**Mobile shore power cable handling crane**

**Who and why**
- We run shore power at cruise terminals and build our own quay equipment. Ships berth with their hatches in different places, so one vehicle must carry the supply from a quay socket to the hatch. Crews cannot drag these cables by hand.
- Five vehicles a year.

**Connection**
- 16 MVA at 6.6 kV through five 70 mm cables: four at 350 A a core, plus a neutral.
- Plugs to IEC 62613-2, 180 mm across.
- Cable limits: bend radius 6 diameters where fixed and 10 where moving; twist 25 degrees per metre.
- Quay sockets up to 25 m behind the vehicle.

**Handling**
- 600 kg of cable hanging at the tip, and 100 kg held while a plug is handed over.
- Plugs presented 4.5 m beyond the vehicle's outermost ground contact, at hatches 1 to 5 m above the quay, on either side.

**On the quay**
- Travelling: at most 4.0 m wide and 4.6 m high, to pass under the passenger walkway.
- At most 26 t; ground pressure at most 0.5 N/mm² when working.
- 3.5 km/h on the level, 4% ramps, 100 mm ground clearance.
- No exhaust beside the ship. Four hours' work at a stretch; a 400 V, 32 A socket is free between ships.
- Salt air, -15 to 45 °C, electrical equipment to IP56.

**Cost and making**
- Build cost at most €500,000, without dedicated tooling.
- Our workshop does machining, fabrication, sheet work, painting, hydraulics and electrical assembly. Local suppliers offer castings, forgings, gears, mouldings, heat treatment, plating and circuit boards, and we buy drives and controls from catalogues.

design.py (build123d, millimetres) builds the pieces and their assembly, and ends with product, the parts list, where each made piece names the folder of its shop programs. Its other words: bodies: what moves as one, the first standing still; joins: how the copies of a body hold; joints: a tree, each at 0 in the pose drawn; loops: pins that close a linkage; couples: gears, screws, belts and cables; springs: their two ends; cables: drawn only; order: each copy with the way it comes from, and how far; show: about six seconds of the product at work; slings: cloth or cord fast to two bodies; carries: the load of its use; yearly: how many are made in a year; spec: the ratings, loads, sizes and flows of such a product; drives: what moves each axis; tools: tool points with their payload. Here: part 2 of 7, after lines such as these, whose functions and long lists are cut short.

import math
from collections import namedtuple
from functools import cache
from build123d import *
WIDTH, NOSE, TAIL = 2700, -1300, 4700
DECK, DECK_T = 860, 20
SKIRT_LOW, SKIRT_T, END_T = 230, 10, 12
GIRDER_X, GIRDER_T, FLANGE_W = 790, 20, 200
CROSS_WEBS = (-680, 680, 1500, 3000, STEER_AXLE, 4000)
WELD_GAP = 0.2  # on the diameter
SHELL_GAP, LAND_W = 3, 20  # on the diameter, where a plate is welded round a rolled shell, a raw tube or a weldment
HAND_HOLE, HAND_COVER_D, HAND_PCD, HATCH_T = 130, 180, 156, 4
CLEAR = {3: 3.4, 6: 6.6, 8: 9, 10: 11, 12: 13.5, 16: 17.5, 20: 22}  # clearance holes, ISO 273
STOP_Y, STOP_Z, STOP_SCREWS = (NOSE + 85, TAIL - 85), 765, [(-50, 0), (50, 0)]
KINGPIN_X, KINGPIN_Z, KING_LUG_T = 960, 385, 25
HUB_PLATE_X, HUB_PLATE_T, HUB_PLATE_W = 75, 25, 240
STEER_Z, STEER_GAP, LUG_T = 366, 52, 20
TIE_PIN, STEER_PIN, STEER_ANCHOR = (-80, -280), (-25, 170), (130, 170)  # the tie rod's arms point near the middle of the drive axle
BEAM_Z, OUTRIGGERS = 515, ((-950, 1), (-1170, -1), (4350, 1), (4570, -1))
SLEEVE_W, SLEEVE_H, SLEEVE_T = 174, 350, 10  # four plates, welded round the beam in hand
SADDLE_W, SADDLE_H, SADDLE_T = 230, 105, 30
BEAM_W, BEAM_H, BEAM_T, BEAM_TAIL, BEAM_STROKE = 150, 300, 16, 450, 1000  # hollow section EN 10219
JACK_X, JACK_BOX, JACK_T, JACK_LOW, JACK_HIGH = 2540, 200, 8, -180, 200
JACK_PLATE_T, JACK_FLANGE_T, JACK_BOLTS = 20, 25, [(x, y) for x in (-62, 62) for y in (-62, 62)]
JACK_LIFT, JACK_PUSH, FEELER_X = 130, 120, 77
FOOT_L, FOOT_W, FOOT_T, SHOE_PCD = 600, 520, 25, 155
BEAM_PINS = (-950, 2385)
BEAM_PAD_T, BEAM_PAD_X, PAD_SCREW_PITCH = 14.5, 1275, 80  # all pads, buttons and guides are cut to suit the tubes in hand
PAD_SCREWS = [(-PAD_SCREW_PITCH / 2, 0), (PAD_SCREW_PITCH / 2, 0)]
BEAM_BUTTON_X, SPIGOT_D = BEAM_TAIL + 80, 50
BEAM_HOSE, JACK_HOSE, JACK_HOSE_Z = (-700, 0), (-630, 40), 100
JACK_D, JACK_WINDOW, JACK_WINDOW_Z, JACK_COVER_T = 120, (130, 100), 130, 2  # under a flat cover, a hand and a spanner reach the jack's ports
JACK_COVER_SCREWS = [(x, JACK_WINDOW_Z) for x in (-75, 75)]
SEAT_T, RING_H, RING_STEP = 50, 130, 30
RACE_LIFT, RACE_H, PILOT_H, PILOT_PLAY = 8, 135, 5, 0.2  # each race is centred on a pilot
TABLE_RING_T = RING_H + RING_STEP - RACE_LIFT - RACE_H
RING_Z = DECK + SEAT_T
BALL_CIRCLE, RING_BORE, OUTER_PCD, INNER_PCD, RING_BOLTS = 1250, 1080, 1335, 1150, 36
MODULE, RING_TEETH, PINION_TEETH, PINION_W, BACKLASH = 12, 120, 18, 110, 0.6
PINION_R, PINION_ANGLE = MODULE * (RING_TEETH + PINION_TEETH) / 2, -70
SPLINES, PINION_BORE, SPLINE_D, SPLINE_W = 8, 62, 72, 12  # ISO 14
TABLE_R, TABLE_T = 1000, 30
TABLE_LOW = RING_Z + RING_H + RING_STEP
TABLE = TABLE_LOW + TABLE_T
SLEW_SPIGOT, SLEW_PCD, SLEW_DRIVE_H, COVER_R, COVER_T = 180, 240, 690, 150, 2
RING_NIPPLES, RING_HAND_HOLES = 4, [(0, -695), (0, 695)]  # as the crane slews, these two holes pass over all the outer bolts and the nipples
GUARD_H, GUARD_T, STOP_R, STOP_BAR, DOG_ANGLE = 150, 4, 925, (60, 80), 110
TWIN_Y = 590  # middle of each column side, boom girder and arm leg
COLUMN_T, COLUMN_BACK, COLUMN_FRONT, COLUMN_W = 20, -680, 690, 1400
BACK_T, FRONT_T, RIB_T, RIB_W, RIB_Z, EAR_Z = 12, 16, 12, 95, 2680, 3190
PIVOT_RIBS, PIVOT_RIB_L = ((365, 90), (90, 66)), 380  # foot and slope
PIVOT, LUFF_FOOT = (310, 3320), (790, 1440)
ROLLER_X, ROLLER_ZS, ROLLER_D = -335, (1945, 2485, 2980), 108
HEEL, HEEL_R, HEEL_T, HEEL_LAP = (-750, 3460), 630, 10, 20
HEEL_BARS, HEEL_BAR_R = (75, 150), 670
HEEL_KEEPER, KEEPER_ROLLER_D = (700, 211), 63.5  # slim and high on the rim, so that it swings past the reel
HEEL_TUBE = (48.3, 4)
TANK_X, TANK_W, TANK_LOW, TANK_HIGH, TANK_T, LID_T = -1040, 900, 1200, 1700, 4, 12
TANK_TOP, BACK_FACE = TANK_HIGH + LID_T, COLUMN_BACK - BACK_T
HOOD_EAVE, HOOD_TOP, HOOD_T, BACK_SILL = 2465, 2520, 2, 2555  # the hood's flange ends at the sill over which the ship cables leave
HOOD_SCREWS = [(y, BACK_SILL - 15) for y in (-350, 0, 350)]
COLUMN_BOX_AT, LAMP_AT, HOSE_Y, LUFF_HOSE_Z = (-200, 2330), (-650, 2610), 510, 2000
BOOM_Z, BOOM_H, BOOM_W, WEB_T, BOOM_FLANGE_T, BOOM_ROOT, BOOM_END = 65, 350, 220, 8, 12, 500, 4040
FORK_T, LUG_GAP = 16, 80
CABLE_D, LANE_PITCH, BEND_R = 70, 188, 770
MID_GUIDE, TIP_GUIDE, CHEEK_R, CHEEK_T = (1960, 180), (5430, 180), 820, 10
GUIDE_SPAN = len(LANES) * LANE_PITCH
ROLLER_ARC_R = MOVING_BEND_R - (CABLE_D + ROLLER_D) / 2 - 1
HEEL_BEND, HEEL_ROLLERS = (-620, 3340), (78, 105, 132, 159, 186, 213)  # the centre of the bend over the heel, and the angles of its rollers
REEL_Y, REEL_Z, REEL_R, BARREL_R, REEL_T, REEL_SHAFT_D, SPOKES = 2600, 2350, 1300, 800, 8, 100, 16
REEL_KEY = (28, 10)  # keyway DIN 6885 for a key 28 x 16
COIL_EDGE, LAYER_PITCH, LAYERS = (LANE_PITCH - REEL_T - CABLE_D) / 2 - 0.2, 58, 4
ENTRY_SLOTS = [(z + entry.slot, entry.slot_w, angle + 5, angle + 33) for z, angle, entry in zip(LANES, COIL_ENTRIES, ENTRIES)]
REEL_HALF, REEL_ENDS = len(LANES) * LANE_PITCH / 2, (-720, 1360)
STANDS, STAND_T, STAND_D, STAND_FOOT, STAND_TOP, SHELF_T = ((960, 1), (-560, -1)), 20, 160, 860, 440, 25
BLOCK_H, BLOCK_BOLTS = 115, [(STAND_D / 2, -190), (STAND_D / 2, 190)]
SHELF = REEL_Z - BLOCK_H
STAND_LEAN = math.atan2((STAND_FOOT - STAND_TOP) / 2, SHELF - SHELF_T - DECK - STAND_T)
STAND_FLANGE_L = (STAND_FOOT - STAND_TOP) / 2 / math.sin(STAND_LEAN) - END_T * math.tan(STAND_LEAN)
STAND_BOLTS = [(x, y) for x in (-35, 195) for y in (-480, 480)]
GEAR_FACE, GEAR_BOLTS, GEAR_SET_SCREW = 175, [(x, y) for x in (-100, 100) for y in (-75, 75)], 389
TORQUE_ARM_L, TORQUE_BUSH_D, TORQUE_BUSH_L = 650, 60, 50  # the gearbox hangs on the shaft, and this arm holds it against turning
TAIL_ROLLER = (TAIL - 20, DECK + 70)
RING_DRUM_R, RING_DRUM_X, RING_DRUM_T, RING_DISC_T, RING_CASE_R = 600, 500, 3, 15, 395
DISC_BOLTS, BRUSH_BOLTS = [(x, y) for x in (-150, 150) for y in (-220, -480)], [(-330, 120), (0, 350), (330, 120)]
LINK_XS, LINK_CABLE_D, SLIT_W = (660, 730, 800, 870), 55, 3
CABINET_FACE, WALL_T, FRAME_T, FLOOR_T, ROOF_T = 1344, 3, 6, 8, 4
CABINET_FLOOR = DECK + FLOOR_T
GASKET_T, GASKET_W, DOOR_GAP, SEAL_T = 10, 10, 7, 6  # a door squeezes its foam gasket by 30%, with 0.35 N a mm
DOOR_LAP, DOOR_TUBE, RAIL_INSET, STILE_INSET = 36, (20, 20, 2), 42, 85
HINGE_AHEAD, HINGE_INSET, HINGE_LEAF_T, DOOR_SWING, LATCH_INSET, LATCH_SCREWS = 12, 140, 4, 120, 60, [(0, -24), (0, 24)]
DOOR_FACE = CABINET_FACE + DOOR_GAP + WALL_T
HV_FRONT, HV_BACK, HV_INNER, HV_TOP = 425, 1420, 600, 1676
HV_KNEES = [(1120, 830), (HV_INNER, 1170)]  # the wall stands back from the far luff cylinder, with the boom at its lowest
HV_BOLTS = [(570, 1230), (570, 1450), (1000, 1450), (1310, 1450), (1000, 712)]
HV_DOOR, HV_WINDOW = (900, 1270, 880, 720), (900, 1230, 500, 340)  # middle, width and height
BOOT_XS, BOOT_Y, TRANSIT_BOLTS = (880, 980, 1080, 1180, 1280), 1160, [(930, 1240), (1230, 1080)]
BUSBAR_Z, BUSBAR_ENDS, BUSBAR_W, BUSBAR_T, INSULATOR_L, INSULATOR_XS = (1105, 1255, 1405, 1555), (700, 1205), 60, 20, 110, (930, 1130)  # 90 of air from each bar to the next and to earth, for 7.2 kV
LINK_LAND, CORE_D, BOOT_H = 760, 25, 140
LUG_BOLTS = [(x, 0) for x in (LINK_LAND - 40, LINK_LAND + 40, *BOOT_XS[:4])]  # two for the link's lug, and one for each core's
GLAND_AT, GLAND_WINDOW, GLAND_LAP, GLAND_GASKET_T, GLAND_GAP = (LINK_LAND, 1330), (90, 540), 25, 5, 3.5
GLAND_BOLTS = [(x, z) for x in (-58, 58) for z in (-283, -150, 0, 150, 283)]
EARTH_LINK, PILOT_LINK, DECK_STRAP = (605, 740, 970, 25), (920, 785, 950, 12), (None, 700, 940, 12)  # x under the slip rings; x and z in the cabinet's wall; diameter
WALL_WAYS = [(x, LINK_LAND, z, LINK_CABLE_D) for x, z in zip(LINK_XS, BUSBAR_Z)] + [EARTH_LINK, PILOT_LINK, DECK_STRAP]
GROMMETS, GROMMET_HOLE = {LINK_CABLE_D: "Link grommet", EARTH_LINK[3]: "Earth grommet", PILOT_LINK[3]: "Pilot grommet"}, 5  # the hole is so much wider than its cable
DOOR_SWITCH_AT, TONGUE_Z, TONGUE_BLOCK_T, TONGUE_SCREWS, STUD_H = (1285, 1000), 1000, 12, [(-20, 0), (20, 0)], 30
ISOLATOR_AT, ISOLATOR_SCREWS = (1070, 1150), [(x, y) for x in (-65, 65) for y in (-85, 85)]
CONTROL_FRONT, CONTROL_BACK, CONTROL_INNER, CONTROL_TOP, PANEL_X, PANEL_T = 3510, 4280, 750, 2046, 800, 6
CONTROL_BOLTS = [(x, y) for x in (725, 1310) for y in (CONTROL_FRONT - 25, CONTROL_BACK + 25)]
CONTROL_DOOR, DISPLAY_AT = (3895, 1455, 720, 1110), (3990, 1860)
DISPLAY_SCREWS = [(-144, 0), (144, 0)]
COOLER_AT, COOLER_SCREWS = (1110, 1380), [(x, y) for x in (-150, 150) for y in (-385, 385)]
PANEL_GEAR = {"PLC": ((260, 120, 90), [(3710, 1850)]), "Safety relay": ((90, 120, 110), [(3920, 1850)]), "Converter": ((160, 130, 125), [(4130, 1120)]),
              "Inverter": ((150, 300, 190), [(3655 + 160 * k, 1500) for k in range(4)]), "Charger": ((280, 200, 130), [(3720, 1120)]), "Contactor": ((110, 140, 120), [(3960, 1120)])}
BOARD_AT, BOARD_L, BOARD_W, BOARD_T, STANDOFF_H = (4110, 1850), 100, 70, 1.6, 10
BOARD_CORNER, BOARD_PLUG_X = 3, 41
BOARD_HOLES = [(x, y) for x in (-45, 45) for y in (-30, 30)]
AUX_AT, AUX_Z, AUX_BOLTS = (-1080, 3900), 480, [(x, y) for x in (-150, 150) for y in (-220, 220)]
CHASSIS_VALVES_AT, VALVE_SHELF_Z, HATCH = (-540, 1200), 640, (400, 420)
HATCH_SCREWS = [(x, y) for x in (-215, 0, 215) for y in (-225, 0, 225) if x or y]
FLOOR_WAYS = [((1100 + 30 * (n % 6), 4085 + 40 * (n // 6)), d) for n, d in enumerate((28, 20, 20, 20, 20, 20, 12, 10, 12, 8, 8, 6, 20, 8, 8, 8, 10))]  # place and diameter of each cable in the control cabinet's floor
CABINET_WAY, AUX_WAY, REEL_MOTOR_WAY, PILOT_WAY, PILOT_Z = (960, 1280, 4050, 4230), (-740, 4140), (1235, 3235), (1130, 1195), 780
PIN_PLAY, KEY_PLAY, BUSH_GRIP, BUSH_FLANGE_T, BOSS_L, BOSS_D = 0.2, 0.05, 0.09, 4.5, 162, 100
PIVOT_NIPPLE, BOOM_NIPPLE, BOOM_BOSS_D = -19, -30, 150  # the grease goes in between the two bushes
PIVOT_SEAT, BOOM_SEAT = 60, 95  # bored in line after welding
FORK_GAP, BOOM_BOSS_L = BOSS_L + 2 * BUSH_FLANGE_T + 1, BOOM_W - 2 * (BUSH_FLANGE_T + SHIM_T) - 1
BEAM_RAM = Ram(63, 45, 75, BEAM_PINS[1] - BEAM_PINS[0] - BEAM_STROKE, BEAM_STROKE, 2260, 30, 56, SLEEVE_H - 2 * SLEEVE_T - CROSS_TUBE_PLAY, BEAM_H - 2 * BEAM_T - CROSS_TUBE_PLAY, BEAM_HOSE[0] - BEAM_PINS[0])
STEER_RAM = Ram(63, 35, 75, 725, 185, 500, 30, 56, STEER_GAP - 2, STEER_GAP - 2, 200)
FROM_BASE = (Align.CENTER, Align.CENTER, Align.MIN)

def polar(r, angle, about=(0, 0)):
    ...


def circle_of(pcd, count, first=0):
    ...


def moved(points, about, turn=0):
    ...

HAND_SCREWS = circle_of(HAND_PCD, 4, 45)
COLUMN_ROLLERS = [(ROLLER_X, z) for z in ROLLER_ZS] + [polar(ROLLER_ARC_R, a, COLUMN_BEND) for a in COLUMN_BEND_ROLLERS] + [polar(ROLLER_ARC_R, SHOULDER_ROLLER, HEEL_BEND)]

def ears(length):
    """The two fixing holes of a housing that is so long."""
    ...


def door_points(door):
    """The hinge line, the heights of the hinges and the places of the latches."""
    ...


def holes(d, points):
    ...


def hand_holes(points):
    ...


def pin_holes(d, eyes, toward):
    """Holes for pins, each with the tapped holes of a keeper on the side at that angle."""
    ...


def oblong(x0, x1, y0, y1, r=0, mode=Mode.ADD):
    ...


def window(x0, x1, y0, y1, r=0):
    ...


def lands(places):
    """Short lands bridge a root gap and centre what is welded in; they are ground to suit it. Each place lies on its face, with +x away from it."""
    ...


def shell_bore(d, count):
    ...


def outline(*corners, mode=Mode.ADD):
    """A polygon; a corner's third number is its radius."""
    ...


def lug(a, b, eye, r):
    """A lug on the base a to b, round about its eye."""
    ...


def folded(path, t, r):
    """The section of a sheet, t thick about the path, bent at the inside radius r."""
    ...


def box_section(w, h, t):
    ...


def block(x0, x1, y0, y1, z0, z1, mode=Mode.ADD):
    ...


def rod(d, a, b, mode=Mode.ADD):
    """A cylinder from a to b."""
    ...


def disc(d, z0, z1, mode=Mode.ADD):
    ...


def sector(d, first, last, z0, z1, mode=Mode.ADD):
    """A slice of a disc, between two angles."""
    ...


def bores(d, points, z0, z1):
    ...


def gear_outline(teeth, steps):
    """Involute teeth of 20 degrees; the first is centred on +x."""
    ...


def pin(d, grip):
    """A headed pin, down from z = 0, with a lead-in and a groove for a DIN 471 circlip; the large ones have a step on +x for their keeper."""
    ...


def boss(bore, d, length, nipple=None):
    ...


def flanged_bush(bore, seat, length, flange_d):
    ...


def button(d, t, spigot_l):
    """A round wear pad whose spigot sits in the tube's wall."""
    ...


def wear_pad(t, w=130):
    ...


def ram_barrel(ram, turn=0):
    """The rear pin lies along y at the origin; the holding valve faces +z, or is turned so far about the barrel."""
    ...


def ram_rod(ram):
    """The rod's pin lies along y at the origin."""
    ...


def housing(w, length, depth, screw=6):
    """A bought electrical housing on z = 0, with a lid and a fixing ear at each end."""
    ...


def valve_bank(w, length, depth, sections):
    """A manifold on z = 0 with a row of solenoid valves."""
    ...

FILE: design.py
def make_steering_arm():
    with BuildPart() as arm:
        with BuildSketch():
            outline((HUB_PLATE_X, -110), (HUB_PLATE_X, 110), (STEER_PIN[0] + 25, STEER_PIN[1] + 38, 30), (STEER_PIN[0] - 38, STEER_PIN[1] + 38, 30), (-72, -60, 200), (TIE_PIN[0] - 40, TIE_PIN[1] - 38, 30), (TIE_PIN[0] + 32, TIE_PIN[1] - 38, 30))
            holes(BOSS_D + WELD_GAP, [(0, 0)])
            holes(30, [TIE_PIN, STEER_PIN])
        extrude(amount=LUG_T / 2, both=True)
    return arm.part


def make_steering_lug():
    x, y = STEER_ANCHOR
    with BuildPart() as part:
        with BuildSketch():
            lug((x - 110, GIRDER_T / 2), (x + 110, GIRDER_T / 2), (x, y), 38)
            holes(30, [STEER_ANCHOR])
        extrude(amount=LUG_T / 2, both=True)
    return part.part


def make_tie_rod():
    half = KINGPIN_X + TIE_PIN[0]
    with BuildPart() as part:
        with BuildSketch():
            Rectangle(STEER_GAP - 2, STEER_GAP - 2)
        extrude(amount=half + 32, both=True)
        for z in (-half, half):
            rod(30, (0, -STEER_GAP, z), (0, STEER_GAP, z), Mode.SUBTRACT)
    return part.part


def make_kingpin():
    return pin(50, FORK_GAP + 2 * KING_LUG_T)


def make_steering_pin():
    return pin(30, STEER_GAP + 2 * LUG_T)


def make_steering_barrel():
    return ram_barrel(STEER_RAM)


def make_steering_rod():
    return ram_rod(STEER_RAM)


# ---------------------------------------------------------------- outriggers


def make_outrigger_sleeve():
    with BuildPart() as side:
        with BuildSketch():
            oblong(SKIRT_T - WIDTH / 2, WIDTH / 2, SLEEVE_T - SLEEVE_H / 2, SLEEVE_H / 2 - SLEEVE_T)
        extrude(amount=SLEEVE_T / 2, both=True)
    return side.part


def make_sleeve_plate():
    with BuildPart() as part:
        with BuildSketch():
            oblong(SKIRT_T - WIDTH / 2, WIDTH / 2, -SLEEVE_W / 2, SLEEVE_W / 2)
            holes(30, [(BEAM_PINS[0], 0)])
            holes(CLEAR[8], moved(PAD_SCREWS, (BEAM_PAD_X, 0)))
            window(BEAM_HOSE[0] - 70, JACK_HOSE[0] + 40, -60, 60, 30)  # for the hoses and a hand; below, it drains
        extrude(amount=SLEEVE_T / 2, both=True)
    return part.part


def make_sleeve_saddle():
    """Takes a pad's or a button's thrust round to the sleeve's webs."""
    top = SLEEVE_H / 2 + SADDLE_H
    with BuildPart() as saddle:
        with BuildSketch():
            outline((-SADDLE_W / 2, 10), (SADDLE_W / 2, 10), (SADDLE_W / 2, top, 40), (-SADDLE_W / 2, top, 40))
            Rectangle(SLEEVE_W + SHELL_GAP, SLEEVE_H, mode=Mode.SUBTRACT)
            lands([Pos(0, z) * Rot(0, 0, turn) * Pos(SLEEVE_W / 2, 0) for z in (40, 130) for turn in (0, 180)])
            holes(20, [(s * (STOP_Y[1] - OUTRIGGERS[3][0]), STOP_Z - BEAM_Z) for s in (-1, 1)])  # lead of the stop buttons
        extrude(amount=SADDLE_T / 2, both=True)
    return saddle.part


def make_outrigger_beam():
    with BuildPart() as beam:
        with BuildSketch(Plane.YZ.offset(BEAM_TAIL)):
            box_section(BEAM_W, BEAM_H, BEAM_T)
        extrude(amount=JACK_X - JACK_BOX / 2 - BEAM_TAIL)
        bores(30, [(BEAM_PINS[1], 0)], -BEAM_H, BEAM_H)
        bores(SPIGOT_D, [(BEAM_BUTTON_X, 0)], -BEAM_H, BEAM_H)
    return beam.part


def make_jack_housing():
    with BuildPart() as part:
        with BuildSketch(Plane.XY.offset(JACK_LOW)):
            box_section(JACK_BOX, JACK_BOX, JACK_T)
        extrude(amount=JACK_HIGH - JACK_LOW)
        rod(36, (-JACK_BOX, JACK_HOSE[1], JACK_HOSE_Z), (0, JACK_HOSE[1], JACK_HOSE_Z), Mode.SUBTRACT)
        with BuildSketch(Plane.XZ):
            with Locations((0, JACK_WINDOW_Z)):
                RectangleRounded(*JACK_WINDOW, 20)
            with Locations(*JACK_COVER_SCREWS):
                Circle(3)
        extrude(amount=-JACK_BOX, mode=Mode.SUBTRACT)
    return part.part


def make_jack_cover():
    with BuildPart() as cover:
        with BuildSketch():
            with Locations((0, JACK_WINDOW_Z)):
                RectangleRounded(JACK_WINDOW[0] + 38, JACK_WINDOW[1] + 20, 10)
            holes(CLEAR[6], JACK_COVER_SCREWS)
        extrude(amount=JACK_COVER_T / 2, both=True)
    return cover.part


def make_jack_cap():
    with BuildPart() as cap:
        with BuildSketch():
            RectangleRounded(JACK_BOX, JACK_BOX, 16)
        extrude(amount=5, both=True)
    return cap.part


def make_jack_plate():
    with BuildPart() as part:
        with BuildSketch():
            RectangleRounded(JACK_BOX + 24, JACK_BOX + 24, 12)
            holes(JACK_D + 1, [(0, 0)])
            holes(16, JACK_BOLTS)
            holes(13, [(FEELER_X, 0)])
        extrude(amount=JACK_PLATE_T / 2, both=True)
    return part.part


def make_jack_barrel():
    with BuildPart() as barrel:
        with BuildSketch():
            RectangleRounded(JACK_BOX + 24, JACK_BOX + 24, 12)
            holes(CLEAR[16], JACK_BOLTS)
            holes(12.4, [(FEELER_X, 0)])
        extrude(amount=-JACK_FLANGE_T)
        disc(JACK_D, 0, 385)
        disc(100, 50, 360, Mode.SUBTRACT)
        disc(70.2, -JACK_FLANGE_T, 50, Mode.SUBTRACT)
    return barrel.part


def make_jack_rod():
    piston = BEAM_Z + JACK_LOW - JACK_PLATE_T + 55 + JACK_PUSH
    with BuildPart() as part:
        disc(48, 95, 145)
        disc(70, 145, piston)
        disc(99.8, piston, piston + 50)
    return part.part


def make_jack_shoe():
    with BuildPart() as shoe:
        with BuildSketch(Plane.XZ):
            outline((0, FOOT_T), (95, FOOT_T), (95, FOOT_T + 30), (60, FOOT_T + 30), (60, 100), (48, 112), (48, 145), (0, 145))
        revolve(axis=Axis.Z)
        block(0, FEELER_X + 10, -10, 10, 130, 145)
        rod(12, (FEELER_X, 0, 145), (FEELER_X, 0, 450))  # feeler rod of the ground contact switch
        disc(48, 85, 145, Mode.SUBTRACT)
        bores(CLEAR[12], circle_of(SHOE_PCD, 4, 45), FOOT_T, FOOT_T + 30)
    return shoe.part


def make_foot_plate():
    with BuildPart() as foot:
        with BuildSketch():
            RectangleRounded(FOOT_W, FOOT_L, 25)
            holes(12, circle_of(SHOE_PCD, 4, 45))
        extrude(amount=FOOT_T / 2, both=True)
    return foot.part


def make_beam_barrel():
    return ram_barrel(BEAM_RAM, -90)


def make_beam_rod():
    return ram_rod(BEAM_RAM)


def make_sleeve_pin():
    return pin(30, SLEEVE_H)


def make_beam_pin():
    return pin(30, BEAM_H)


def make_beam_pad():
    return wear_pad(BEAM_PAD_T, BEAM_W - 30)


def make_beam_button():
    return button(120, BEAM_PAD_T, BEAM_T - 1)


# ---------------------------------------------------------------- shore reel


def spoke_windows(r0, r1, count, spoke_w):
    """Windows between straight spokes."""
    with BuildSketch(mode=Mode.PRIVATE) as gaps:
        Circle(r1)
        Circle(r0, mode=Mode.SUBTRACT)
        with PolarLocations(r1 / 2 + 10, count):
            Rectangle(r1, spoke_w, mode=Mode.SUBTRACT)
    return gaps.sketch


def make_reel_flange():
    outer, inner = spoke_windows(BARREL_R + 60, REEL_R - 60, SPOKES, 60), spoke_windows(220, BARREL_R - 70, SPOKES // 2, 110)
    with BuildPart() as flange:
        with BuildSketch():
            Circle(REEL_R)
            add([outer, inner], mode=Mode.SUBTRACT)
            holes(160 + WELD_GAP, [(0, 0)])
        extrude(amount=REEL_T / 2, both=True)
    return flange.part


def make_reel_divider():
    gaps = spoke_windows(BARREL_R + 60, REEL_R - 60, SPOKES, 60)
    with BuildPart() as divider:
        with BuildSketch():
            Circle(REEL_R)
            add(gaps, mode=Mode.SUBTRACT)
            shell_bore(2 * BARREL_R, SPOKES)
        extrude(amount=REEL_T / 2, both=True)
    return divider.part


def make_reel_barrel():
    with BuildPart() as barrel:
        with BuildSketch():
            Circle(BARREL_R)
            Circle(BARREL_R - REEL_T, mode=Mode.SUBTRACT)
        extrude(amount=REEL_HALF - REEL_T / 2, both=True)
        for z, width, first, last in ENTRY_SLOTS:  # each cable's way to the slip rings
            sector(2 * BARREL_R + 2, first, last, z - width / 2, z + width / 2, Mode.SUBTRACT)
            for angle in (first, last):
                rod(width, (0, 0, z), (*polar(BARREL_R + 1, angle), z), Mode.SUBTRACT)
    return barrel.part


def make_reel_hub():
    return boss(REEL_SHAFT_D + 0.2, 160, 50)


def make_reel_shaft():
    with BuildPart() as shaft:
        rod(REEL_SHAFT_D, (REEL_ENDS[0], 0, 0), (REEL_ENDS[1], 0, 0))
        with BuildSketch(Plane.XY.offset(REEL_SHAFT_D / 2)):
            with Locations((REEL_ENDS[1], 0)):
                SlotCenterToCenter(2 * (REEL_ENDS[1] - RING_DRUM_X - 20), REEL_KEY[0])
        extrude(amount=-REEL_KEY[1], mode=Mode.SUBTRACT)
    return shaft.part


def make_shore_cable_coil():
    with BuildPart() as coil:
        with BuildSketch(Plane.XZ):
            for layer in range(LAYERS):  # each layer lies in the grooves of the last
                with Locations(*[(BARREL_R + CABLE_D / 2 + layer * LAYER_PITCH, (-1) ** layer * (COIL_EDGE - turn * (CABLE_D - 2))) for turn in (0, 1)]):
                    RegularPolygon(CABLE_D / 2, 12)
            oblong(BARREL_R + CABLE_D / 2, BARREL_R + CABLE_D / 2 + (LAYERS - 1) * LAYER_PITCH, -25, 25)
        revolve(axis=Axis.Z)
    return coil.part


def make_stand_foot():
    with BuildPart() as foot:
        with BuildSketch():
            oblong(-70, 230, -520, 520, 20)
            holes(CLEAR[20], STAND_BOLTS)
        extrude(amount=STAND_T / 2, both=True)
    return foot.part


def make_stand_web():
    with BuildPart() as web:
        with BuildSketch():
            outline((-STAND_FOOT / 2, DECK + STAND_T), (STAND_FOOT / 2, DECK + STAND_T), (STAND_TOP / 2, SHELF - SHELF_T), (-STAND_TOP / 2, SHELF - SHELF_T))
            holes(CLEAR[12], moved(DISC_BOLTS, (0, REEL_Z)))
        extrude(amount=END_T / 2, both=True)
    return web.part


def make_stand_flange():
    with BuildPart() as flange:
        with BuildSketch():
            Rectangle(STAND_D, STAND_FLANGE_L)
        extrude(amount=END_T / 2, both=True)
    return flange.part


def make_stand_shelf():
    with BuildPart() as shelf:
        with BuildSketch():
            oblong(0, STAND_D - 10, -260, 260, 10)
            holes(20, BLOCK_BOLTS)
        extrude(amount=SHELF_T / 2, both=True)
    return shelf.part


def make_torque_arm():
    with BuildPart() as arm:
        with BuildSketch():
            oblong(-130, 130, -110, 110, 30)
            lug((-130, -80), (130, -80), (0, -TORQUE_ARM_L), 55)
            holes(170, [(0, 0)])
            holes(CLEAR[16], GEAR_BOLTS)
            holes(TORQUE_BUSH_D, [(0, -TORQUE_ARM_L)])
        extrude(amount=STAND_T / 2, both=True)
    return arm.part


def make_torque_bush():
    with BuildPart() as bush:
        Cylinder(TORQUE_BUSH_D / 2 + BUSH_GRIP / 2, TORQUE_BUSH_L - 14)
        chamfer(bush.edges().filter_by(GeomType.CIRCLE), 1)
        Cylinder(20, TORQUE_BUSH_L)
        Cylinder(10.25, TORQUE_BUSH_L, mode=Mode.SUBTRACT)
    return bush.part


def make_torque_bracket():
    """Spans the stand from flange to flange."""
    z = REEL_Z - TORQUE_ARM_L
    half = lambda up: STAND_FOOT / 2 - (z + up - DECK - STAND_T) * math.tan(STAND_LEAN)
    with BuildPart() as bracket:
        with BuildSketch():
            outline((-half(-60), -60), (half(-60), -60), (half(60), 60), (-half(60), 60))
            holes(20, [(0, 0)])
        extrude(amount=STAND_T / 2, both=True)
    return bracket.part


def make_tail_lug():
    y, z = TAIL_ROLLER
    with BuildPart() as part:
        with BuildSketch():
            lug((TAIL - 150, DECK), (TAIL, DECK), (y, z), 45)
            holes(CLEAR[12], [TAIL_ROLLER])
        extrude(amount=CHEEK_T / 2, both=True)
    return part.part


def make_tail_roller():
    return conveyor_roller(GUIDE_SPAN)


def make_pillow_block():
    with BuildPart() as part:
        with BuildSketch():
            Circle(112)
            oblong(-245, 245, -BLOCK_H, 35 - BLOCK_H)
            oblong(-105, 105, -BLOCK_H, 0)
            holes(130.2, [(0, 0)])
        extrude(amount=55, both=True)
        for _, x in BLOCK_BOLTS:
            rod(CLEAR[20], (x, -BLOCK_H, 0), (x, 0, 0), Mode.SUBTRACT)
    return part.part


def make_pillow_block_ring():
    with BuildPart() as ring:
        add(boss(REEL_SHAFT_D + 0.04, 130, 156))
        rod(10, (0, 0, 67), (66, 0, 67), Mode.SUBTRACT)
    return ring.part


def make_reel_gear_motor():
    x, y = 275, 385
    with BuildPart() as gear:
        with BuildSketch(Plane.YZ.offset(GEAR_FACE)):
            outline((-180, -BLOCK_H), (180, -BLOCK_H), (255, -60), (y + 105, -60), (y + 105, 130, 40), (100, 185, 60), (-180, 185, 60))
            holes(140.2, [(0, 0)])
        extrude(amount=200)
        with BuildSketch(Plane.XY.offset(-60)):
            with Locations((x, y)):
                Circle(92)
                with PolarLocations(94, 20):
                    Rectangle(18, 5)
        extrude(amount=-400)
        rod(206, (x, y, -460), (x, y, -660))  # brake, encoder and fan cowl
        block(x - 55, x + 55, y + 90, y + 150, -330, -190)
        for at in GEAR_BOLTS:
            rod(16, (GEAR_FACE, *at), (GEAR_FACE + 30, *at), Mode.SUBTRACT)
    return gear.part


def keyed_sleeve(bore, d, x0, x1, key_w=0, key_depth=0, short=4):
    """A hollow shaft along x with its key at the top."""
    with BuildPart() as part:
        rod(d, (x0, 0, 0), (x1, 0, 0))
        rod(bore + 0.04, (x0, 0, 0), (x1, 0, 0), Mode.SUBTRACT)
        if key_w:
            block(x0 + short, x1 - short, KEY_PLAY - key_w / 2, key_w / 2 - KEY_PLAY, bore / 2 - key_depth + 0.2, bore / 2 + 2)
    return part.part


def make_reel_gear_output():
    with BuildPart() as sleeve:
        add(keyed_sleeve(REEL_SHAFT_D, 140, 171, 379, *REEL_KEY))
        for x0, x1 in ((171, 174.7), (375.3, 379)):
            add(keyed_sleeve(139, 156, x0, x1))
        add(keyed_sleeve(REEL_SHAFT_D, 130, 379, GEAR_SET_SCREW + 10))
        rod(10, (GEAR_SET_SCREW, 0, 0), (GEAR_SET_SCREW, 66, 0), Mode.SUBTRACT)
    return sleeve.part


def make_slip_ring_drum():
    with BuildPart() as drum:
        with BuildSketch(Plane.XY.offset(RING_DRUM_X)):
            Circle(RING_DRUM_R)
            Circle(RING_DRUM_R - RING_DRUM_T, mode=Mode.SUBTRACT)
        extrude(amount=STANDS[0][0] - RING_DISC_T - RING_DRUM_X)
        for z, _, _, d in WALL_WAYS[:-1]:
            rod(d + GROMMET_HOLE, (0, 0, z), (0, -RING_DRUM_R - 1, z), Mode.SUBTRACT)
        block(-SLIT_W / 2, SLIT_W / 2, 0, -RING_DRUM_R - 1, LINK_XS[0], LINK_XS[-1], Mode.SUBTRACT)  # no steel closes round a single link
    return drum.part


def grommet(d):
    """Along +z from the sheet's outside; the hole squeezes its wall by an eighth."""
    r, seat, lip, groove = d / 2, (d + GROMMET_HOLE) / 2 + 0.35, d / 2 + 6.5, 4
    with BuildPart() as part:
        with BuildSketch(Plane.XZ):
            outline((r, -4), (lip, -4), (lip, 0), (seat, 0), (seat, groove), (seat + 1.2, groove), (r + 1, groove + 4), (r, groove + 4))
        revolve(axis=Axis.Z)
    return part.part


def make_link_grommet():
    return grommet(LINK_CABLE_D)


def make_earth_grommet():
    return grommet(EARTH_LINK[3])


def make_pilot_grommet():
    return grommet(PILOT_LINK[3])


def make_slip_ring_disc():
    with BuildPart() as part:
        with BuildSketch():
            Circle(RING_DRUM_R)
            holes(REEL_SHAFT_D + 8, [(0, 0)])
            holes(12, DISC_BOLTS)
            holes(CLEAR[12], BRUSH_BOLTS)
        extrude(amount=RING_DISC_T / 2, both=True)
    return part.part

def make_slip_ring_stack():
    with BuildPart() as stack:
        add(keyed_sleeve(REEL_SHAFT_D, 240, RING_DRUM_X + 40, 915, *REEL_KEY))
        for x0, x1, d in [(RING_DRUM_X + 40, RING_DRUM_X + 80, 700)] + [(x - 15, x + 15, 560) for x in LINK_XS]:
            with BuildSketch(Plane.YZ.offset(x0)):
                Circle(d / 2)
                Circle(110, mode=Mode.SUBTRACT)
            extrude(amount=x1 - x0)
        add(keyed_sleeve(REEL_SHAFT_D, 130, RING_DRUM_X + 20, RING_DRUM_X + 50, *REEL_KEY))
        rod(10, (RING_DRUM_X + 30, 0, 0), (RING_DRUM_X + 30, 66, 0), Mode.SUBTRACT)
    return stack.part


def make_brush_gear():
    back = STANDS[0][0] - RING_DISC_T
    with BuildPart() as gear:
        disc(2 * RING_CASE_R, RING_DRUM_X + 55, back)
        disc(2 * RING_CASE_R - 12, RING_DRUM_X + 65, back - 25, Mode.SUBTRACT)
        disc(700.6, RING_DRUM_X + 55, back - 25, Mode.SUBTRACT)
        disc(REEL_SHAFT_D + 20, back - 25, back, Mode.SUBTRACT)
        for x, y in circle_of(700, 4):
            rod(60, (x, y, LINK_XS[0] - 20), (x, y, back - 25))
        for z in LINK_XS:
            with Locations(Pos(0, 0, z)):
                with PolarLocations(335, 4):
                    Box(109.8, 80, 30)
        disc(560.2, LINK_XS[0] - 20, back - 25, Mode.SUBTRACT)
        bores(12, BRUSH_BOLTS, back - 25, back)
    return gear.part


def make_aux_reel_stand():
    with BuildPart() as stand:
        with BuildSketch():
            RectangleRounded(360, 500, 20)
            holes(CLEAR[12], AUX_BOLTS)
        extrude(amount=12)
        with BuildSketch(Plane.YZ.offset(110)):
            lug((-170, 12), (170, 12), (0, AUX_Z), 110)
        extrude(amount=60)
        rod(60, (110, 0, AUX_Z), (-120, 0, AUX_Z))
    return stand.part


def make_aux_reel_drum():
    with BuildPart() as drum:
        with BuildSketch(Plane.XZ):
            outline((30.1, -120), (420, -120), (420, -114), (300, -114), (300, 102), (420, 102), (420, 108), (30.1, 108))
        revolve(axis=Axis.Z)
    return drum.part


def plug(d, length):
    """A plug that lies along +z from its cable entry."""
    r = d / 2
    with BuildPart() as part:
        with BuildSketch(Plane.XZ):
            outline((0, 0), (0.5 * r, 0), (0.55 * r, 0.25 * length), (0.85 * r, 0.4 * length), (0.85 * r, 0.7 * length), (r, 0.7 * length), (r, 0.8 * length), (0.9 * r, 0.8 * length), (0.9 * r, length), (0.8 * r, length), (0.8 * r, 0.82 * length), (0, 0.82 * length))
        revolve(axis=Axis.Z)
        for x, y in circle_of(0.8 * r, 4):
            rod(0.12 * d, (x, y, 0.82 * length), (x, y, 0.96 * length))
        block(0.85 * r, 0.97 * r, -0.1 * r, 0.1 * r, 0.8 * length, 0.95 * length)  # key
    return part.part


def make_power_plug():
    return plug(180, 560)


def make_aux_plug():
    return plug(90, 170)


# ---------------------------------------------------------------- cabinets

HV_PATH = [(CABINET_FACE - FRAME_T - 1.4, HV_FRONT + 8), *HV_KNEES, (HV_INNER, HV_BACK), (CABINET_FACE - FRAME_T, HV_BACK)]
CONTROL_PATH = [(CABINET_FACE - FRAME_T, CONTROL_FRONT), (CONTROL_INNER, CONTROL_FRONT), (CONTROL_INNER, CONTROL_BACK), (CABINET_FACE - FRAME_T, CONTROL_BACK)]


def door_frame(y0, y1, top, door):
    y, z, w, h = door
    with BuildPart() as frame:
        with BuildSketch():
            oblong(y0, y1, CABINET_FLOOR, top)
            with Locations((y, z)):
                RectangleRounded(w - 2 * DOOR_LAP, h - 2 * DOOR_LAP, 15, mode=Mode.SUBTRACT)
        extrude(amount=FRAME_T / 2, both=True)
    return frame.part


def door_gasket(door):
    """Closed-cell EPDM, in the middle of the door's lap."""
    y, z, w, h = door
    with BuildPart() as gasket:
        with BuildSketch():
            with Locations((y, z)):
                RectangleRounded(w - DOOR_LAP + GASKET_W, h - DOOR_LAP + GASKET_W, 20 + GASKET_W)
                RectangleRounded(w - DOOR_LAP - GASKET_W, h - DOOR_LAP - GASKET_W, 20, mode=Mode.SUBTRACT)
        extrude(amount=GASKET_T / 2, both=True)
    return gasket.part


def door_sheet(door):
    y, z, w, h = door
    latches = door_points(door)[2]
    with Locations((y, z)):
        RectangleRounded(w, h, 12)
    holes(22.5, latches)
    holes(CLEAR[6], [p for at in latches for p in moved(LATCH_SCREWS, at)])


def door_tube(length):
    with BuildPart() as tube:
        with BuildSketch():
            box_section(*DOOR_TUBE)
        extrude(amount=length / 2, both=True)
    return tube.part


def make_terminal_door_rail():
    return door_tube(HV_DOOR[2] - 2 * RAIL_INSET)


def make_terminal_door_stile():
    return door_tube(HV_DOOR[3] - 2 * (RAIL_INSET + DOOR_TUBE[0]))


def make_control_door_rail():
    return door_tube(CONTROL_DOOR[2] - 2 * RAIL_INSET)


def make_control_door_stile():
    return door_tube(CONTROL_DOOR[3] - 2 * (RAIL_INSET + DOOR_TUBE[0]))


def make_hinge_post():
    """The frame lies toward -x, the shut door toward +y."""
    with BuildPart() as post:
        disc(18, -50, 0)
        block(CABINET_FACE - DOOR_FACE, 0, -6, 6, -50, 0)
        disc(8, 0, 40)
        with Locations(Rot(0, 0, -DOOR_SWING)):  # the leaf lands on this stop
            block(HINGE_LEAF_T, 12, 0, 38, -20, 0)
            block(HINGE_LEAF_T, 12, 12, 38, 0, 45)
    return post.part


def make_hinge_leaf():
    with BuildPart() as leaf:
        disc(18, 0.1, 50)
        block(0, HINGE_LEAF_T, 0, 40, 10, 50)
        disc(8.2, 0, 41, Mode.SUBTRACT)
    return leaf.part


def make_latch_housing():
    with BuildPart() as part:
        with BuildSketch():
            SlotOverall(70, 32, rotation=90)
        extrude(amount=12)
        disc(22, 0.2 - WALL_T - DOOR_GAP - FRAME_T, 0)
        disc(14.2, -20, 12, Mode.SUBTRACT)
        sector(26, -15, 105, 7, 12, Mode.SUBTRACT)  # the quarter turn
        bores(6, LATCH_SCREWS, 0, 9)
    return part.part


def make_latch_handle():
    back = -WALL_T - DOOR_GAP - FRAME_T
    with BuildPart() as handle:
        with BuildSketch(Plane.XY.offset(34)):
            with Locations((0, -45)):
                SlotCenterToCenter(90, 22, rotation=90)
        extrude(amount=12)
        fillet(handle.edges().group_by(Axis.Z)[-1], 4)
        disc(28, 12.2, 48)
        disc(14, back, 12.2)
        sector(25.6, -15, 15, 7.2, 12.2)
        block(-5, 5, -5, 5, back - 3.8, back)
        disc(6, back - 3.8, back + 10, Mode.SUBTRACT)
    return handle.part


def make_latch_cam():
    """Its ramp rides up behind the frame and draws the door in."""
    with BuildPart() as cam:
        with BuildSketch():
            with Locations((17.5, 0)):
                SlotCenterToCenter(35, 20)
            Rectangle(10.1, 10.1, mode=Mode.SUBTRACT)
        extrude(amount=-4)
        with BuildSketch(Plane.YZ.offset(15)):
            outline((2, 0), (-8, -3.4), (-10, -3.4), (-10, 0))
        extrude(amount=30, mode=Mode.SUBTRACT)
    return cam.part


def make_terminal_door_gasket():
    return door_gasket(HV_DOOR)


def make_control_door_gasket():
    return door_gasket(CONTROL_DOOR)


def make_floor_seal():
    """One grommet for all cables through the control cabinet's floor."""
    x0, x1, y0, y1 = CABINET_WAY
    with BuildPart() as seal:
        with BuildSketch():
            oblong(x0 - 20, x1 + 20, y0 - 20, y1 + 20, 30)
            for at, d in FLOOR_WAYS:
                holes(d, [at])
        extrude(amount=SEAL_T / 2, both=True)
    return seal.part


def make_earth_stud():
    with BuildPart() as stud:
        Box(50, 50, 5, align=FROM_BASE)
        disc(24, 5, STUD_H - 10)
        disc(10, STUD_H - 10, STUD_H)
    return stud.part


def make_door_switch():
    slot = TONGUE_Z - CABINET_FLOOR
    with BuildPart() as switch:
        add(housing(40, 60, slot + 25))
        block(-10, 20, -13, 13, slot - 4, slot + 4, Mode.SUBTRACT)
    return switch.part


def make_tongue_block():
    with BuildPart() as part:
        with BuildSketch():
            RectangleRounded(64, 30, 4)
            holes(6, TONGUE_SCREWS)
        extrude(amount=TONGUE_BLOCK_T / 2, both=True)
    return part.part


def make_switch_tongue():
    with BuildPart() as tongue:
        with BuildSketch():
            RectangleRounded(56, 20, 3)
            holes(CLEAR[6], TONGUE_SCREWS)
        extrude(amount=3)
        block(-8, 8, -1.5, 1.5, 3, 58)
        block(-4, 4, -1.5, 1.5, 44, 53, Mode.SUBTRACT)  # the switch's bolt locks in here
    return tongue.part


def make_isolator():
    with BuildPart() as case:
        with BuildSketch():
            RectangleRounded(160, 200, 10)
        extrude(amount=110)
        bores(6, ISOLATOR_SCREWS, 0, 20)
    return case.part


def make_isolator_handle():
    with BuildPart() as handle:
        disc(66, 110, 122)
        with BuildSketch(Plane.XY.offset(122)):
            SlotOverall(66, 16, rotation=90)
        extrude(amount=24)
        rod(9, (-10, 18, 135), (10, 18, 135), Mode.SUBTRACT)  # for a padlock
    return handle.part


def gland_frame(t, ways):
    """Round the links' window in the cabinet's wall."""
    with BuildPart() as part:
        with BuildSketch():
            RectangleRounded(*[side + 2 * GLAND_LAP for side in GLAND_WINDOW], 8)
            holes(CLEAR[6], GLAND_BOLTS)
            if ways:
                holes(LINK_CABLE_D + GROMMET_HOLE, ways)
            else:
                RectangleRounded(*GLAND_WINDOW, 15, mode=Mode.SUBTRACT)
        extrude(amount=t / 2, both=True)
    return part.part


def make_gland_plate():
    """Aluminium, so that no steel closes round a single link."""
    return gland_frame(WALL_T, [(0, z - GLAND_AT[1]) for z in BUSBAR_Z])


def make_gland_gasket():
    return gland_frame(GLAND_GASKET_T, [])


def make_terminal_cabinet_floor():
    with BuildPart() as floor:
        with BuildSketch():
            outline((CABINET_FACE, HV_FRONT), (CABINET_FACE, HV_BACK + 60), (HV_INNER - 60, HV_BACK + 60), (HV_INNER - 60, HV_FRONT + 710), (CABINET_FACE - 94, HV_FRONT))
            holes(CLEAR[12], HV_BOLTS)
            holes(76, [(x, BOOT_Y) for x in BOOT_XS])
            holes(6, TRANSIT_BOLTS + moved(ears(60), DOOR_SWITCH_AT))
            holes(30, [PILOT_WAY])
        extrude(amount=FLOOR_T / 2, both=True)
    return floor.part


def make_terminal_cabinet_wall():
    with BuildPart() as wall:
        with BuildSketch(Plane.XY.offset(CABINET_FLOOR)):
            folded(HV_PATH, WALL_T, 4)
        extrude(amount=HV_TOP - CABINET_FLOOR)
        for x, z, d in [(x, z, d + GROMMET_HOLE) for _, x, z, d in WALL_WAYS[len(BUSBAR_Z):]] + [(x, z, CLEAR[10]) for x in INSULATOR_XS for z in BUSBAR_Z]:
            rod(d, (x, HV_BACK - 10, z), (x, HV_BACK + 10, z), Mode.SUBTRACT)
        with BuildSketch(Plane.XZ.offset(-HV_BACK)):
            with Locations(GLAND_AT):
                RectangleRounded(*GLAND_WINDOW, 15)
            with Locations(*moved(GLAND_BOLTS, GLAND_AT)):
                Circle(CLEAR[6] / 2)
        extrude(amount=WALL_T, both=True, mode=Mode.SUBTRACT)
    return wall.part


def make_terminal_cabinet_frame():
    return door_frame(HV_FRONT, HV_BACK + WALL_T / 2, HV_TOP, HV_DOOR)


def make_terminal_cabinet_roof():
    with BuildPart() as roof:
        with BuildSketch():
            outline((CABINET_FACE + 6, HV_FRONT - 12), (CABINET_FACE + 6, HV_BACK + 8), (HV_INNER - 8, HV_BACK + 8), *moved(HV_KNEES[::-1], (-8, -4)))
        extrude(amount=ROOF_T / 2, both=True)
    return roof.part


def make_terminal_cabinet_door():
    with BuildPart() as door:
        with BuildSketch():
            door_sheet(HV_DOOR)
            with Locations(HV_WINDOW[:2]):
                RectangleRounded(*HV_WINDOW[2:], 40, mode=Mode.SUBTRACT)
        extrude(amount=WALL_T / 2, both=True)
    return door.part


def make_window_gasket():
    w, h = HV_WINDOW[2:]
    with BuildPart() as gasket:
        with BuildSketch():
            RectangleRounded(w + 40, h + 40, 60)
            RectangleRounded(w - 20, h - 20, 30, mode=Mode.SUBTRACT)
        extrude(amount=8)
    return gasket.part


def make_window_pane():
    with BuildPart() as pane:
        with BuildSketch():
            RectangleRounded(HV_WINDOW[2] - 20, HV_WINDOW[3] - 20, 30)
        extrude(amount=6)
    return pane.part


def make_cable_transit():
    with BuildPart() as transit:
        with BuildSketch():
            oblong(BOOT_XS[0] - 50, BOOT_XS[-1] + 48, BOOT_Y - 100, BOOT_Y + 100, 15)
            holes(CLEAR[6], TRANSIT_BOLTS)
        extrude(amount=10)
        for x in BOOT_XS:
            rod(92, (x, BOOT_Y, 10), (x, BOOT_Y, BOOT_H))
        bores(CABLE_D + 2, [(x, BOOT_Y) for x in BOOT_XS], 0, 60)
    return transit.part


def make_busbar():
    with BuildPart() as bar:
        with BuildSketch():
            oblong(*BUSBAR_ENDS, -BUSBAR_W / 2, BUSBAR_W / 2)
            holes(CLEAR[10], [(x, 0) for x in INSULATOR_XS])
            holes(CLEAR[12], LUG_BOLTS)
        extrude(amount=BUSBAR_T / 2, both=True)
    return bar.part


def make_insulator():
    with BuildPart() as part:
        disc(44, 0, INSULATOR_L)
        for z in range(15, INSULATOR_L - 10, 24):
            disc(66, z, z + 8)
        disc(10, 0, 25, Mode.SUBTRACT)
        disc(10, INSULATOR_L - 25, INSULATOR_L, Mode.SUBTRACT)
    return part.part


def make_control_cabinet_floor():
    with BuildPart() as floor:
        with BuildSketch():
            oblong(CONTROL_INNER - 50, CABINET_FACE, CONTROL_FRONT - 50, CONTROL_BACK + 50, 10)
            holes(CLEAR[12], CONTROL_BOLTS)
            window(*CABINET_WAY, 20)
        extrude(amount=FLOOR_T / 2, both=True)
    return floor.part


def make_control_cabinet_wall():
    x, z = COOLER_AT
    with BuildPart() as wall:
        with BuildSketch(Plane.XY.offset(CABINET_FLOOR)):
            folded(CONTROL_PATH, WALL_T, 4)
        extrude(amount=CONTROL_TOP - CABINET_FLOOR)
        with BuildSketch(Plane.XZ.offset(-CONTROL_FRONT)):
            with Locations((x, z - 200), (x, z + 200)):
                RectangleRounded(260, 160, 15)  # air ways of the cooler
            with Locations(*moved(COOLER_SCREWS, COOLER_AT)):
                Circle(3.5)  # ISO 273, coarse
        extrude(amount=WALL_T, both=True, mode=Mode.SUBTRACT)
        with BuildSketch(Plane.XZ.offset(-CONTROL_BACK)):
            with Locations(moved([(0, -30)], ISOLATOR_AT)[0]):
                SlotOverall(110, 50)  # the isolator's cables
            with Locations(*moved(ISOLATOR_SCREWS, ISOLATOR_AT)):
                Circle(3.5)
        extrude(amount=WALL_T, both=True, mode=Mode.SUBTRACT)
    return wall.part


def make_control_cabinet_frame():
    return door_frame(CONTROL_FRONT - WALL_T / 2, CONTROL_BACK + WALL_T / 2, CONTROL_TOP, CONTROL_DOOR)


def make_control_cabinet_roof():
    with BuildPart() as roof:
        with BuildSketch():
            oblong(CONTROL_INNER - 20, CABINET_FACE + 6, CONTROL_FRONT - 20, CONTROL_BACK + 20, 10)
        extrude(amount=ROOF_T / 2, both=True)
    return roof.part


def make_control_cabinet_door():
    with BuildPart() as door:
        with BuildSketch():
            door_sheet(CONTROL_DOOR)
            with Locations(DISPLAY_AT):
                Rectangle(260, 170, mode=Mode.SUBTRACT)
            holes(CLEAR[6], moved(DISPLAY_SCREWS, DISPLAY_AT))
        extrude(amount=WALL_T / 2, both=True)
    return door.part


def make_display():
    with BuildPart() as display:
        with BuildSketch():
            RectangleRounded(310, 200, 10)
        extrude(amount=12)
        block(-115, 115, -75, 75, 11, 12, Mode.SUBTRACT)
        bores(6, DISPLAY_SCREWS, 0, 10)
        block(-129, 129, -84, 84, -50, 0)
    return display.part


def make_mounting_panel():
    with BuildPart() as panel:
        with BuildSketch():
            oblong(CONTROL_FRONT + WALL_T / 2, CONTROL_BACK - WALL_T / 2, CABINET_FLOOR, CONTROL_TOP - 40)
            for size, spots in PANEL_GEAR.values():
                holes(6, [p for spot in spots for p in moved(ears(size[1]), spot)])
            holes(3, moved(BOARD_HOLES, BOARD_AT))
        extrude(amount=PANEL_T / 2, both=True)
    return panel.part


def make_cabinet_cooler():
    with BuildPart() as cooler:
        with BuildSketch():
            RectangleRounded(420, 800, 10)
        extrude(amount=230)
        with BuildSketch(Plane.XY.offset(230)):
            with GridLocations(0, 44, 1, 16):
                Rectangle(360, 22)  # louvres
        extrude(amount=-14, mode=Mode.SUBTRACT)
        bores(6, COOLER_SCREWS, 0, 20)
    return cooler.part


def make_plc():
    return housing(*PANEL_GEAR["PLC"][0])


def make_safety_relay():
    return housing(*PANEL_GEAR["Safety relay"][0])


def make_converter():
    return housing(*PANEL_GEAR["Converter"][0])


def make_inverter():
    return housing(*PANEL_GEAR["Inverter"][0])


def make_charger():
    return housing(*PANEL_GEAR["Charger"][0])


def make_contactor():
    return housing(*PANEL_GEAR["Contactor"][0])


def make_interlock_board():
    with BuildPart() as board:
        with BuildSketch():
            RectangleRounded(BOARD_L, BOARD_W, BOARD_CORNER)
            holes(3.2, BOARD_HOLES)
        extrude(amount=BOARD_T)
    return board.part


def make_standoff():
    with BuildPart() as part:
        with BuildSketch():
            RegularPolygon(2.75, 6, major_radius=False)
        extrude(amount=STANDOFF_H)
        disc(3, 0, -6)
        disc(3, 3, STANDOFF_H, Mode.SUBTRACT)
    return part.part


def make_board_screw():
    with BuildPart() as screw:
        disc(5.6, 0, 2.4)
        fillet(screw.edges().group_by(Axis.Z)[-1], 1.2)
        disc(3, 0, -6)
    return screw.part


def make_chassis_valves():
    return valve_bank(300, 300, 190, 9)


def make_valve_shelf():
    x, y = CHASSIS_VALVES_AT
    with BuildPart() as shelf:
        with BuildSketch():
            oblong(GIRDER_T / 2 - GIRDER_X - x, 150, -190, CROSS_WEBS[2] - GIRDER_T / 2 - y)
            holes(10, ears(304))
        extrude(amount=END_T / 2, both=True)
    return shelf.part


def make_deck_hatch():
    with BuildPart() as hatch:
        with BuildSketch():
            RectangleRounded(HATCH[0] + 60, HATCH[1] + 60, 15)
            holes(CLEAR[8], HATCH_SCREWS)
        extrude(amount=HATCH_T / 2, both=True)
    return hatch.part


# ---------------------------------------------------------------- slewing ring and column


def ring_seat(bore, pilot, d, t, pcd, hole):
    """Faced after welding, flat within 0.15, with the pilot that centres a race."""
    with BuildPart() as seat:
        disc(d, 0, t)
        disc(pilot - PILOT_PLAY, t, t + PILOT_H)
        disc(bore, 0, t + PILOT_H, Mode.SUBTRACT)
        bores(hole, circle_of(pcd, RING_BOLTS), 0, t)
    return seat.part


def make_slew_seat():
    return ring_seat(BALL_CIRCLE - 30, BALL_CIRCLE + 0.2, OUTER_PCD + 100, SEAT_T, OUTER_PCD, 20)


def make_table_ring():
    return ring_seat(RING_BORE - 40, RING_BORE, BALL_CIRCLE, TABLE_RING_T, INNER_PCD, CLEAR[20])


def make_hand_hole_cover():
    with BuildPart() as cover:
        with BuildSketch():
            Circle(HAND_COVER_D / 2)
            holes(CLEAR[8], HAND_SCREWS)
        extrude(amount=HATCH_T / 2, both=True)
    return cover.part


def make_slew_stop():
    with BuildPart() as stop:
        Box(*STOP_BAR, 55, align=FROM_BASE)
    return stop.part


def make_slew_dog():
    with BuildPart() as dog:
        Box(*STOP_BAR, TABLE_LOW - DECK - 10, align=FROM_BASE)
    return dog.part


RING_GREASE = circle_of(OUTER_PCD, RING_NIPPLES, 180 / RING_BOLTS)


def make_slewing_ring_gear():
    with BuildPart() as ring:
        with BuildSketch():
            gear_outline(RING_TEETH, 2)
            holes(BALL_CIRCLE + 0.2, [(0, 0)])
            holes(CLEAR[20], circle_of(OUTER_PCD, RING_BOLTS))
        extrude(amount=RING_H)
        bores(8, RING_GREASE, RING_H - 15, RING_H)
    return ring.part


def make_slewing_ring_race():
    with BuildPart() as ring:
        with BuildSketch():
            Circle(BALL_CIRCLE / 2)
            holes(RING_BORE, [(0, 0)])
            holes(CLEAR[20], circle_of(INNER_PCD, RING_BOLTS))
        extrude(amount=RACE_H)
    return ring.part


def make_turntable():
    drive = polar(PINION_R, PINION_ANGLE)
    with BuildPart() as table:
        with BuildSketch():
            Circle(TABLE_R)
            holes(RING_BORE - 40, [(0, 0)])
            holes(20, circle_of(INNER_PCD, RING_BOLTS, 5))
            holes(SLEW_SPIGOT, [drive])  # bored from the table ring's pilot, for the pinion's backlash
            hand_holes(RING_HAND_HOLES)
            holes(16, moved(circle_of(SLEW_PCD, 8), drive))
        extrude(amount=TABLE_T / 2, both=True)
    return table.part


def make_gear_guard():
    with BuildPart() as guard:
        with BuildSketch():
            Circle(TABLE_R)
            Circle(TABLE_R - GUARD_T, mode=Mode.SUBTRACT)
        extrude(amount=GUARD_H)
    return guard.part


def make_slew_drive():
    spigot = (SLEW_SPIGOT - 0.1) / 2
    with BuildPart() as drive:
        with BuildSketch(Plane.XZ):
            outline((45.1, -TABLE_T), (spigot - 1, -TABLE_T), (spigot, 1 - TABLE_T), (spigot, 0), (140, 0), (140, 25), (95, 25), (95, 330), (80, 345), (80, 450), (55, 450), (55, 640), (25, 650), (25, SLEW_DRIVE_H), (0, SLEW_DRIVE_H), (0, 100.5), (45.1, 100.5))
        revolve(axis=Axis.Z)
        bores(CLEAR[16], circle_of(SLEW_PCD, 8), 0, 25)
        disc(12, SLEW_DRIVE_H - 30, SLEW_DRIVE_H, Mode.SUBTRACT)
    return drive.part


def make_slew_drive_shaft():
    with BuildPart() as shaft:
        disc(PINION_BORE - 0.02, 1, PINION_W)
        disc(90, PINION_W, TABLE - RING_Z + 90)
        with BuildSketch(Plane.XY.offset(8)):
            with PolarLocations(SPLINE_D / 2 - 5.3, SPLINES):
                Rectangle(10, SPLINE_W - 2 * KEY_PLAY)
        extrude(amount=PINION_W - 16)
        disc(16, 1, 41, Mode.SUBTRACT)
    return shaft.part


def make_slew_pinion():
    with BuildPart() as pinion:
        with BuildSketch():
            gear_outline(PINION_TEETH, 6)
            holes(PINION_BORE, [(0, 0)])
            with PolarLocations(SPLINE_D / 2 - 5, SPLINES):
                Rectangle(10, SPLINE_W, mode=Mode.SUBTRACT)
        extrude(amount=PINION_W)
    return pinion.part


def make_pinion_cap():
    with BuildPart() as cap:
        with BuildSketch():
            Circle(48)
            holes(CLEAR[16], [(0, 0)])
        extrude(amount=6, both=True)
    return cap.part


def make_drive_cover():
    with BuildPart() as cover:
        with BuildSketch(Plane.XY.offset(2)):
            Circle(COVER_R)
            Circle(COVER_R - COVER_T, mode=Mode.SUBTRACT)
        extrude(amount=SLEW_DRIVE_H - 2)
        rod(40, (0, 0, 550), (0, COVER_R + 1, 550), Mode.SUBTRACT)
    return cover.part


def make_drive_cover_lid():
    with BuildPart() as lid:
        with BuildSketch():
            Circle(COVER_R)
            holes(CLEAR[12], [(0, 0)])
        extrude(amount=2, both=True)
    return lid.part


def make_column_side():
    with BuildPart() as side:
        with BuildSketch():
            outline((COLUMN_BACK, TABLE), (COLUMN_FRONT, TABLE), (COLUMN_FRONT, RIB_Z + 20), (640, 3020, 100), (PIVOT[0] + 110, PIVOT[1] + 110, 90), (215, PIVOT[1] + 125, 30), (-120, 3765, 60), (-600, 3800), (-945, EAR_Z), (COLUMN_BACK, EAR_Z))
            holes(BOOM_BOSS_D + WELD_GAP, [PIVOT])
            holes(CLEAR[12], COLUMN_ROLLERS)
            holes(40, [(polar(PINION_R, PINION_ANGLE)[0], TABLE + 550)])
        extrude(amount=COLUMN_T / 2, both=True)
    return side.part


def make_column_back():
    with BuildPart() as back:
        with BuildSketch():
            oblong(-COLUMN_W / 2, COLUMN_W / 2, TABLE, EAR_Z)
            window(-480, 480, BACK_SILL, EAR_Z + 200, 80)  # the ship cables leave here
            window(40, 420, 2020, 2300, 40)  # hoses and wires of the pump station
            holes(8, HOOD_SCREWS)
            holes(6, moved(ears(240), COLUMN_BOX_AT, 90) + moved(ears(70), LAMP_AT))
        extrude(amount=BACK_T / 2, both=True)
    return back.part


def make_column_front():
    with BuildPart() as front:
        with BuildSketch():
            oblong(-COLUMN_W / 2, COLUMN_W / 2, TABLE, RIB_Z + 20)
            holes(40, [(-HOSE_Y, LUFF_HOSE_Z), (HOSE_Y, LUFF_HOSE_Z)])
        extrude(amount=FRONT_T / 2, both=True)
    return front.part


def rib(length):
    with BuildPart() as part:
        with BuildSketch():
            Rectangle(length, RIB_W)
        extrude(amount=RIB_T / 2, both=True)
    return part.part


def make_column_rib():
    return rib(COLUMN_FRONT - COLUMN_BACK)


def make_pivot_rib():
    return rib(PIVOT_RIB_L)


def make_boom_boss():
    return boss(BOOM_SEAT, BOOM_BOSS_D, BOOM_BOSS_L, BOOM_NIPPLE)


def make_boom_bush():
    return flanged_bush(80, BOOM_SEAT, 60, 130)


def make_boom_pin():
    return pin(80, BOOM_W + 2 * FORK_T)


def make_cylinder_pin():
    return pin(50, LUG_GAP + 2 * LUG_T)


def make_column_lug():
    x, z = COLUMN_FRONT + FRONT_T, LUFF_FOOT[1]
    with BuildPart() as part:
        with BuildSketch():
            lug((x, z - 220), (x, z + 140), LUFF_FOOT, 68)
            pin_holes(50, [LUFF_FOOT], 180)
        extrude(amount=LUG_T / 2, both=True)
    return part.part


def make_heel_cheek():
    keeper = polar(*HEEL_KEEPER)
    with BuildPart() as cheek:
        with BuildSketch():
            Circle(HEEL_R)
            with Locations(Rot(0, 0, 58) * Pos(0, -HEEL_LAP)):
                Rectangle(3 * HEEL_R, 2 * HEEL_R, align=(Align.CENTER, Align.MAX), mode=Mode.SUBTRACT)
            for angle in HEEL_BARS:
                lug(polar(HEEL_R - 40, angle - 4), polar(HEEL_R - 40, angle + 4), polar(HEEL_BAR_R, angle), 32)
            lug(polar(HEEL_R - 40, HEEL_KEEPER[1] - 11), polar(HEEL_R - 40, HEEL_KEEPER[1] + 11), keeper, 22)
            holes(CLEAR[12], [polar(ROLLER_ARC_R, a, (HEEL_BEND[0] - HEEL[0], HEEL_BEND[1] - HEEL[1])) for a in HEEL_ROLLERS] + [keeper])
        extrude(amount=HEEL_T / 2, both=True)
    return cheek.part


def make_heel_bar():
    with BuildPart() as bar:
        Cylinder(HEEL_TUBE[0] / 2, 2 * TWIN_Y + COLUMN_T)
        Cylinder(HEEL_TUBE[0] / 2 - HEEL_TUBE[1], 2 * TWIN_Y + COLUMN_T, mode=Mode.SUBTRACT)
    return bar.part


def conveyor_roller(length, d=ROLLER_D):
    with BuildPart() as roller:
        Cylinder(d / 2, length - 50)
        chamfer(roller.edges().filter_by(GeomType.CIRCLE), 3)
        Cylinder(12.5, length)
        for end in (-1, 1):
            disc(12, end * length / 2, end * (length / 2 - 28), Mode.SUBTRACT)
    return roller.part


def make_heel_roller():
    return conveyor_roller(2 * TWIN_Y + COLUMN_T)


def make_keeper_roller():
    return conveyor_roller(2 * TWIN_Y + COLUMN_T, KEEPER_ROLLER_D)


def make_column_roller():
    return conveyor_roller(2 * TWIN_Y - COLUMN_T)


# ---------------------------------------------------------------- pump station

TANK_PATH = [(BACK_FACE, -TANK_W / 2), (TANK_X, -TANK_W / 2), (TANK_X, TANK_W / 2), (BACK_FACE, TANK_W / 2)]
HOOD_PATH = [(TANK_X, TANK_TOP), (TANK_X, HOOD_EAVE), (BACK_FACE - HOOD_T / 2, HOOD_TOP), (BACK_FACE - HOOD_T / 2, BACK_SILL)]
